We sell ball screw kits to builders of routers, plasma tables and small mills. They need a ball nut housing: the bracket that ties the flanged nut of a 16 mm screw to the underside of the moving carriage.

1. Volume is 20,000 a year. Works cost should be no more than 6 euros each, finish included.
2. It takes a size 16 nut to DIN 69051-5: body 28 g6, reaching up to 47 mm behind the flange. The flange is 48 mm across, 40 mm over its two flats and 10 mm thick. Six 5.5 mm holes lie on a 38 mm circle, three a side, level with the axis and 45 degrees above and below. M5 x 20 screws come with the nut.
3. Customers' carriages are flat, with four 5.5 mm holes, 40 mm across and 24 mm along the travel, centred on the screw line. M5 screws enter from above. These carriages have no other holes and won't be redrilled.
4. The screw axis lies 20 mm below the carriage, within 0.1 mm.
5. Working thrust is 2,000 N either way, reversing all day, with leads up to 10 mm. We want three times that thrust before anything slips or yields.
6. Room is 58 mm across, 45 mm down from the carriage and 45 mm along the travel, not counting the nut.
7. Covers and cables pass diagonally below the two lower corners. Measured at 45 degrees, nothing may reach more than 27 mm from the screw axis.
8. It rides on the carriage, so 160 g at most.
9. The nut's flange must seat square to the bore within 0.05 mm.
10. It lives in dust and coolant mist and is fitted with bare hands. It must not rust, flake or cut.

The designer's answer:

I draw the housing standing on its carriage face, so "up" here means away from the carriage. The nut and the carriage fix most of the interfaces. What I have to find is a shape that joins them stiffly, holds ten screws, and stays small and cheap.

**What the thrust does**

The thrust acts 20 mm from the carriage face, so 2,000 N gives a tipping moment of 2,000 × 0.020 = 40 N m. Taken as a couple between the two screw rows, 24 mm apart, that is 1,670 N a row, or about 830 N a screw. The nut also tries to turn. With a 10 mm lead and 90 percent efficiency the torque is 2,000 × 0.010 / (2π × 0.9) = 3.5 N m, which is little for six clamped screws.

Pushing one way, the flange bears on the housing's end face. Pulling the other way, the six screws share 2,000 N, or 333 N each, against a preload of about 5,000 N each at 5 N m. The nut joint is comfortable. The carriage joint has only four screws in clearance holes, so friction must carry the whole thrust. That is the hard part of this job.

**Block or angle bracket**

The lightest idea is an angle: an upright plate for the flange and a flat foot under the nut. But the nut body has a radius of 14 mm and its axis is 20 mm up, so a flat foot can be only 6 mm thick. I want about 7,000 N of preload in each base screw. Taking seven eighths of the thread cylinder as metal, 6 mm of thread sees 7,000 / (π × 5 × 6 × 0.875) = 85 MPa in shear. Soft extruded aluminium yields in shear near 98 MPa (0.577 × 170), so there is almost nothing left.

A solid block round the nut lets the base screws run up beside the bore. With 10 mm of screw engaged, the same sum gives 51 MPa, about half of yield. The block wins, and it also gives the nut a long bore to sit in.

Steel would end the worry about threads, but the block comes to about 50 cm³, which is 390 g in steel against a limit of 160 g. So it is aluminium.

**The outline**

The bore is 28 mm and goes straight through, without a step, because a long nut body must be free to come out of the far end. A friction shim under the base takes 0.1 mm of the axis height, so the base wall is 20 − 0.1 − 14 = 5.9 mm. I put 6 mm above the bore, which makes the height 40 mm with the shim and brings the top level with the flange's flat.

The width is 52 mm. The base threads sit 20 mm from the centre line, so 3.5 mm of metal remains outside them, and the 48 mm flange is supported at its sides.

A plain rectangle of that size reaches (26 + 20) / √2 = 32.5 mm from the axis at 45 degrees, well past the 27 mm allowed. I cut both upper corners with 12 mm bevels. The reach falls to 24.04 mm, practically level with the flange's 24 mm radius. The bevels also take off about 16 g. I stop there because the upper flange threads lie just beneath, with 2.5 mm of metal between thread and bevel and another 2.5 mm between thread and bore.

The length is 40 mm. With the base holes centred lengthwise, each row is 8 mm from its end face, so the screws clamp well inside the footprint.

The shim is there because the bare base would slip at about twice the thrust. It is steel foil, bought cut to shape and then nickel plated with diamond grains on both faces. It measures 50 × 38 mm, 1 mm inside the block's outline all round, so that its edge stays under the housing. Its corners have a 3 mm radius, and the base screws pass through four 5.5 mm holes.

**Ten blind holes that nearly meet**

All ten holes are M5, with 12 mm of full thread for 10 mm of screw. An M5 x 20 through the 10 mm flange enters 10 mm, so it can't bottom. A bottoming tap needs two pitches of run-out, and I let the drill go 1.5 pitches past the tap: 12 + 1.6 + 1.2 = 14.8 mm at full drill diameter. The drill point ends at 16.1 mm.

That depth is not free. The two base holes near the flange point straight at the middle flange holes, and the drill tips stop 1.47 mm short of those threads. Drilled 2 mm deeper, they would break through. The same base holes pass the lower flange holes sideways with 20 − 13.43 − 5 = 1.57 mm between threads.

Wire thread inserts would make the threads tougher, but they need a tapped hole of about 6 mm, and two of them side by side would take 1 mm out of that 1.57 mm. I tap the aluminium directly. Each hole gets a 5.5 mm countersink, so that the first thread doesn't lift a burr into the seating face.

**Making 20,000 a year for 6 euros**

The outline and bore are the same along the whole length, so I have a hollow profile extruded in 6063-T6 and saw it into 42 mm blanks. The profile carries 1 mm a side in the bore and 0.5 mm on the base for machining. A blank weighs about 162 g. Sawn from solid rectangular bar it would be about 239 g, with the bore and bevels still to rough out. At this volume the die is a small cost per piece.

Die casting is the other candidate. It would need draft in the bore, and the bore, faces and threads would still have to be machined. The usual casting alloys also anodise grey and patchy.

There are three milling set-ups:

1. The base is faced, chamfered, drilled and tapped, and becomes the datum.
2. The plain end is faced and chamfered.
3. The flange end is faced, bored, drilled, tapped and chamfered in one clamping, located on the base. Seat, bore and hole circle then share one zero, which is what keeps the flange square.

The vise bears on base and top, across the 6 mm walls, and squeezes the bore oval. I estimate 2 to 3 microns for each kN, still to be tested. H7 allows only 21 microns, so I set the vise to 3 kN for the boring.

For corrosion I choose clear anodising, 10 microns thick. It is part of the metal's own surface and doesn't flake like paint. Half the film grows outward, so the bore shrinks by 10 microns on diameter, and I have it cut in the upper half of H7. Before that the blocks are tumbled to a matt skin, with the bore plugged.

The end outlines have 0.6 mm chamfers, the base's long edges 0.5 mm and the upper long edges a 1 mm radius. The bore mouths have 0.8 mm chamfers to lead the nut in.

**Fitting it**

Nothing is assembled at the works. The customer slides the housing over the shaft, tapped end first, onto the nut, which stays on its shaft. The flange's flats are turned parallel to the base and the six screws tightened crosswise. With the shaft in its supports, the friction shim is laid on the base, the four base screws go in loosely through it and any gap left under the carriage is packed with more shims of the same kind, since plain foil would slip. The carriage is run through its stroke so that the housing settles, and then the screws are tightened.

The base screws should be class 10.9, 10 mm deep, at 7 N m with thread locker.

**Check against the brief**

1. Cost: not costed. The extruded section, one thread size and three set-ups serve it; the friction shim is bought and counts against it, for its price belongs in the 6 euros. Quotes for profile, machining, anodising and shim must be added up before release.
2. Nut: met on the drawing, with a 28 H7 through bore and six M5 on 38 mm at the given angles. Whether the bore holds H7 after clamping and anodising is to be tested.
3. Carriage: met. Four M5 on 40 × 24 mm, no other holes needed.
4. Axis height: 20 mm by design, 19.9 mm in the housing and 0.1 mm in the friction shim. I ask for 0.05 mm; to be tested on a height gauge with the shim clamped in place. The nut flange's flat also lies 20 mm from the axis, so it has no nominal clearance where the carriage reaches over it. That stays open, for a flat slightly proud would hold the base off the carriage. The flat's tolerance must be had from the nut's maker, and the buyer asked whether carriages reach that far; if they do, the flat must be ground back.
5. Thrust: 2,000 N is carried, but the threefold reserve against slip counts as missed until the friction shim is proven. Bare, at a friction of 0.15, the base would hold 4 × 7,000 × 0.15 = 4,200 N, which is 2.1 times the thrust. Tightening by torque can leave the screws a quarter short, which makes it 3,150 N, so a sure factor of three would end at 1,050 N. Dowels would cure it, but the carriages have no holes for them, and the clearance holes are what let the housing settle in line. So the shim's diamond grains have to grip instead. The screws press it at only 28,000 / 1,800 = 16 MPa on average, and how well the grains bite at that pressure I can't work out on paper. A slip test on anodised housings, with and without packing, must show that it reaches 6,000 / 21,000 = 0.286, enough even for screws a quarter short. Against yield the sums leave room as long as the joint doesn't slip, but life under all-day reversal is to be tested: at 6,000 N a base screw gains at most 2,500 N, and 9,500 N on its thread is 69 MPa, or 82 with a quarter more preload, against 92, since sections over 10 mm thick are rated at only 160 MPa in tension. A flange screw gains 1,000 N, and 6,000 N on its thread is 44 MPa. The side walls, at their weakest level, see a mean shear of 6,000 / 811 mm² = 7.4 MPa.
6. Room: met, at 52 mm across, 40 mm down and 40 mm along the travel, against 58, 45 and 45 mm.
7. Diagonal reach: met, 24.04 mm.
8. Mass: met, about 136 g with the shim.
9. Squareness: I ask for 0.03 mm; to be tested.
10. Environment and handling: every outside edge of the housing is broken, but the friction shim is thin foil, and whether it can cut a bare hand is still to be checked. If it can, its edges must be rounded before plating. Corrosion in coolant mist is to be tested with the shim clamped in place, since its grains pierce the anodising.

The other weak spot is the metal between holes, 1.5 mm at its thinnest. Below the middle flange holes it depends on the depth of the base holes, so I allow the drill no more than 0.2 mm over its depth, which leaves 1.3 mm, and have every new drill measured for length before it cuts.

design.py (build123d, millimetres) builds the pieces and their assembly, and ends with product, the parts list, where each made piece names the folder of its shop programs. Its other words: bodies: what moves as one, the first standing still; order: each copy with the way it comes from, and how far; stands: false if it is held, hung or bolted down; mounted: what a wall, door or bench holds; part_of: the larger machine; yearly: how many are made in a year; spec: the ratings, loads, sizes and flows of such a product.

FILE: design.py
from math import radians, tan

from build123d import *


# Extruded block
WIDTH = 52
HEIGHT = 40  # from the carriage, with the shim
LENGTH = 40
BEVEL = 12
EDGE_R = 1
BASE_CHAMFER = 0.5  # along the base's long edges
END_CHAMFER = 0.6

# Seat for a size 16 flanged ball nut, DIN 69051-5: bore 28 H7, 6 x M5 on a circle of 38
AXIS_Z = 20
BORE_D = 28
BORE_CHAMFER = 0.8
FLANGE_PCD = 38
FLANGE_ANGLES = (-45, 0, 45, 135, 180, 225)

# Face for the carriage plate: 4 x M5, whose clamping friction carries the thrust
BASE_ACROSS = 40
BASE_ALONG = 24

# Friction shim between base and carriage
SHIM = 0.1
SHIM_INSET = 1  # inside the block's outline
SHIM_R = 3
SHIM_HOLE_D = 5.5

# Blind threads, ISO metric coarse M5-6H
THREAD_D = 5
PITCH = 0.8
SINK_D = 5.5
THREAD_DEPTH = 12  # full thread, for 10 mm of screw
TAP_LEAD = 2 * PITCH  # run-out of a bottoming tap
TAP_DEPTH = THREAD_DEPTH + TAP_LEAD
DRILL_DEPTH = TAP_DEPTH + 1.5 * PITCH  # leaves 1.5 of metal between the base holes and the middle flange holes
DRILL_ANGLE = 118
TAP_DRILL = THREAD_D - PITCH
DRILL_POINT = TAP_DRILL / 2 / tan(radians(DRILL_ANGLE / 2))

FLANGE_FACE = Plane((0, LENGTH / 2, AXIS_Z), x_dir=(1, 0, 0), z_dir=(0, 1, 0))
BASE_FACE = Plane((0, 0, SHIM), x_dir=(-1, 0, 0), z_dir=(0, 0, -1))
FLANGE_HOLES = [Vector(FLANGE_PCD / 2, 0).rotate(Axis.Z, angle) for angle in FLANGE_ANGLES]
BASE_HOLES = [Vector(i * BASE_ACROSS / 2, j * BASE_ALONG / 2) for i, j in ((-1, -1), (1, -1), (1, 1), (-1, 1))]


def make_housing():
    with BuildPart() as housing:
        # Six-sided section round the bore
        with BuildSketch(Plane.XZ) as section:
            with Locations((0, SHIM)):
                Rectangle(WIDTH, HEIGHT - SHIM, align=(Align.CENTER, Align.MIN))
            chamfer(section.vertices().group_by(Axis.Y)[-1], BEVEL)
            fillet(section.vertices().filter_by_position(Axis.Y, AXIS_Z, HEIGHT + 1), EDGE_R)
            chamfer(section.vertices().group_by(Axis.Y)[0], BASE_CHAMFER)
            with Locations((0, AXIS_Z)):
                Circle(BORE_D / 2, mode=Mode.SUBTRACT)
        extrude(amount=LENGTH / 2, both=True)

        # Broken end outlines, and lead-ins for the nut
        ends = housing.faces().filter_by(Axis.Y)
        chamfer([edge for end in ends for edge in end.outer_wire().edges()], END_CHAMFER)
        chamfer(housing.edges().filter_by(GeomType.CIRCLE).group_by(SortBy.RADIUS)[-1], BORE_CHAMFER)

        # Tapped holes for the nut's flange and the carriage
        for face, holes in ((FLANGE_FACE, FLANGE_HOLES), (BASE_FACE, BASE_HOLES)):
            with Locations(face), Locations(holes):
                CounterSinkHole(THREAD_D / 2, SINK_D / 2, THREAD_DEPTH, counter_sink_angle=90)
                Hole(TAP_DRILL / 2, DRILL_DEPTH)
                with Locations((0, 0, -DRILL_DEPTH - DRILL_POINT / 2)):
                    Cone(0, TAP_DRILL / 2, DRILL_POINT, mode=Mode.SUBTRACT)
    return housing.part


def make_shim():
    with BuildPart() as shim:
        with BuildSketch():
            RectangleRounded(WIDTH - 2 * SHIM_INSET, LENGTH - 2 * SHIM_INSET, SHIM_R)
            with Locations(BASE_HOLES):
                Circle(SHIM_HOLE_D / 2, mode=Mode.SUBTRACT)
        extrude(amount=SHIM)
    return shim.part


if __name__ == "__main__":
    assembly = Compound(children=[
        Location((0, 0, 0)) * make_housing(),  # Housing-1
        Location((0, 0, 0)) * make_shim(),  # Shim-1
    ])

product = {
    "name": "Ball nut housing for a 16 mm ball screw",
    "yearly": 20000,
    "part_of": "ball screw axis of a CNC machine",
    "pieces": {
        "Housing": {"folder": "housing", "material": "aluminium 6063-T6", "finish": "anodised aluminium"},
        "Shim": {"folder": "shim", "material": "steel foil with diamond grains", "finish": "nickel plated steel"},
    },
    "bodies": {"housing": ["Housing-1", "Shim-1"]},
    "order": [{"put": ["Housing-1"]}, {"put": ["Shim-1"], "from": [0, 0, -1], "travel": 20}],
    "stands": False,
    "mounted": ["Housing-1", "Shim-1"],
    "spec": {
        "size": [WIDTH, LENGTH, HEIGHT],
        "grams": 137,
        "mates": [
            ["Housing-1", "nut housing 16", list(FLANGE_FACE.origin), list(FLANGE_FACE.z_dir)],
            ["Housing-1", f"holes {BASE_ACROSS} x {BASE_ALONG}"],
            ["Housing-1", f"M{THREAD_D}"],
        ],
        "loads": [{"on": "Housing-1", "newtons": 2000, "way": [0, way, 0], "at": list(FLANGE_FACE.origin)} for way in (-1, 1)],
    },
}
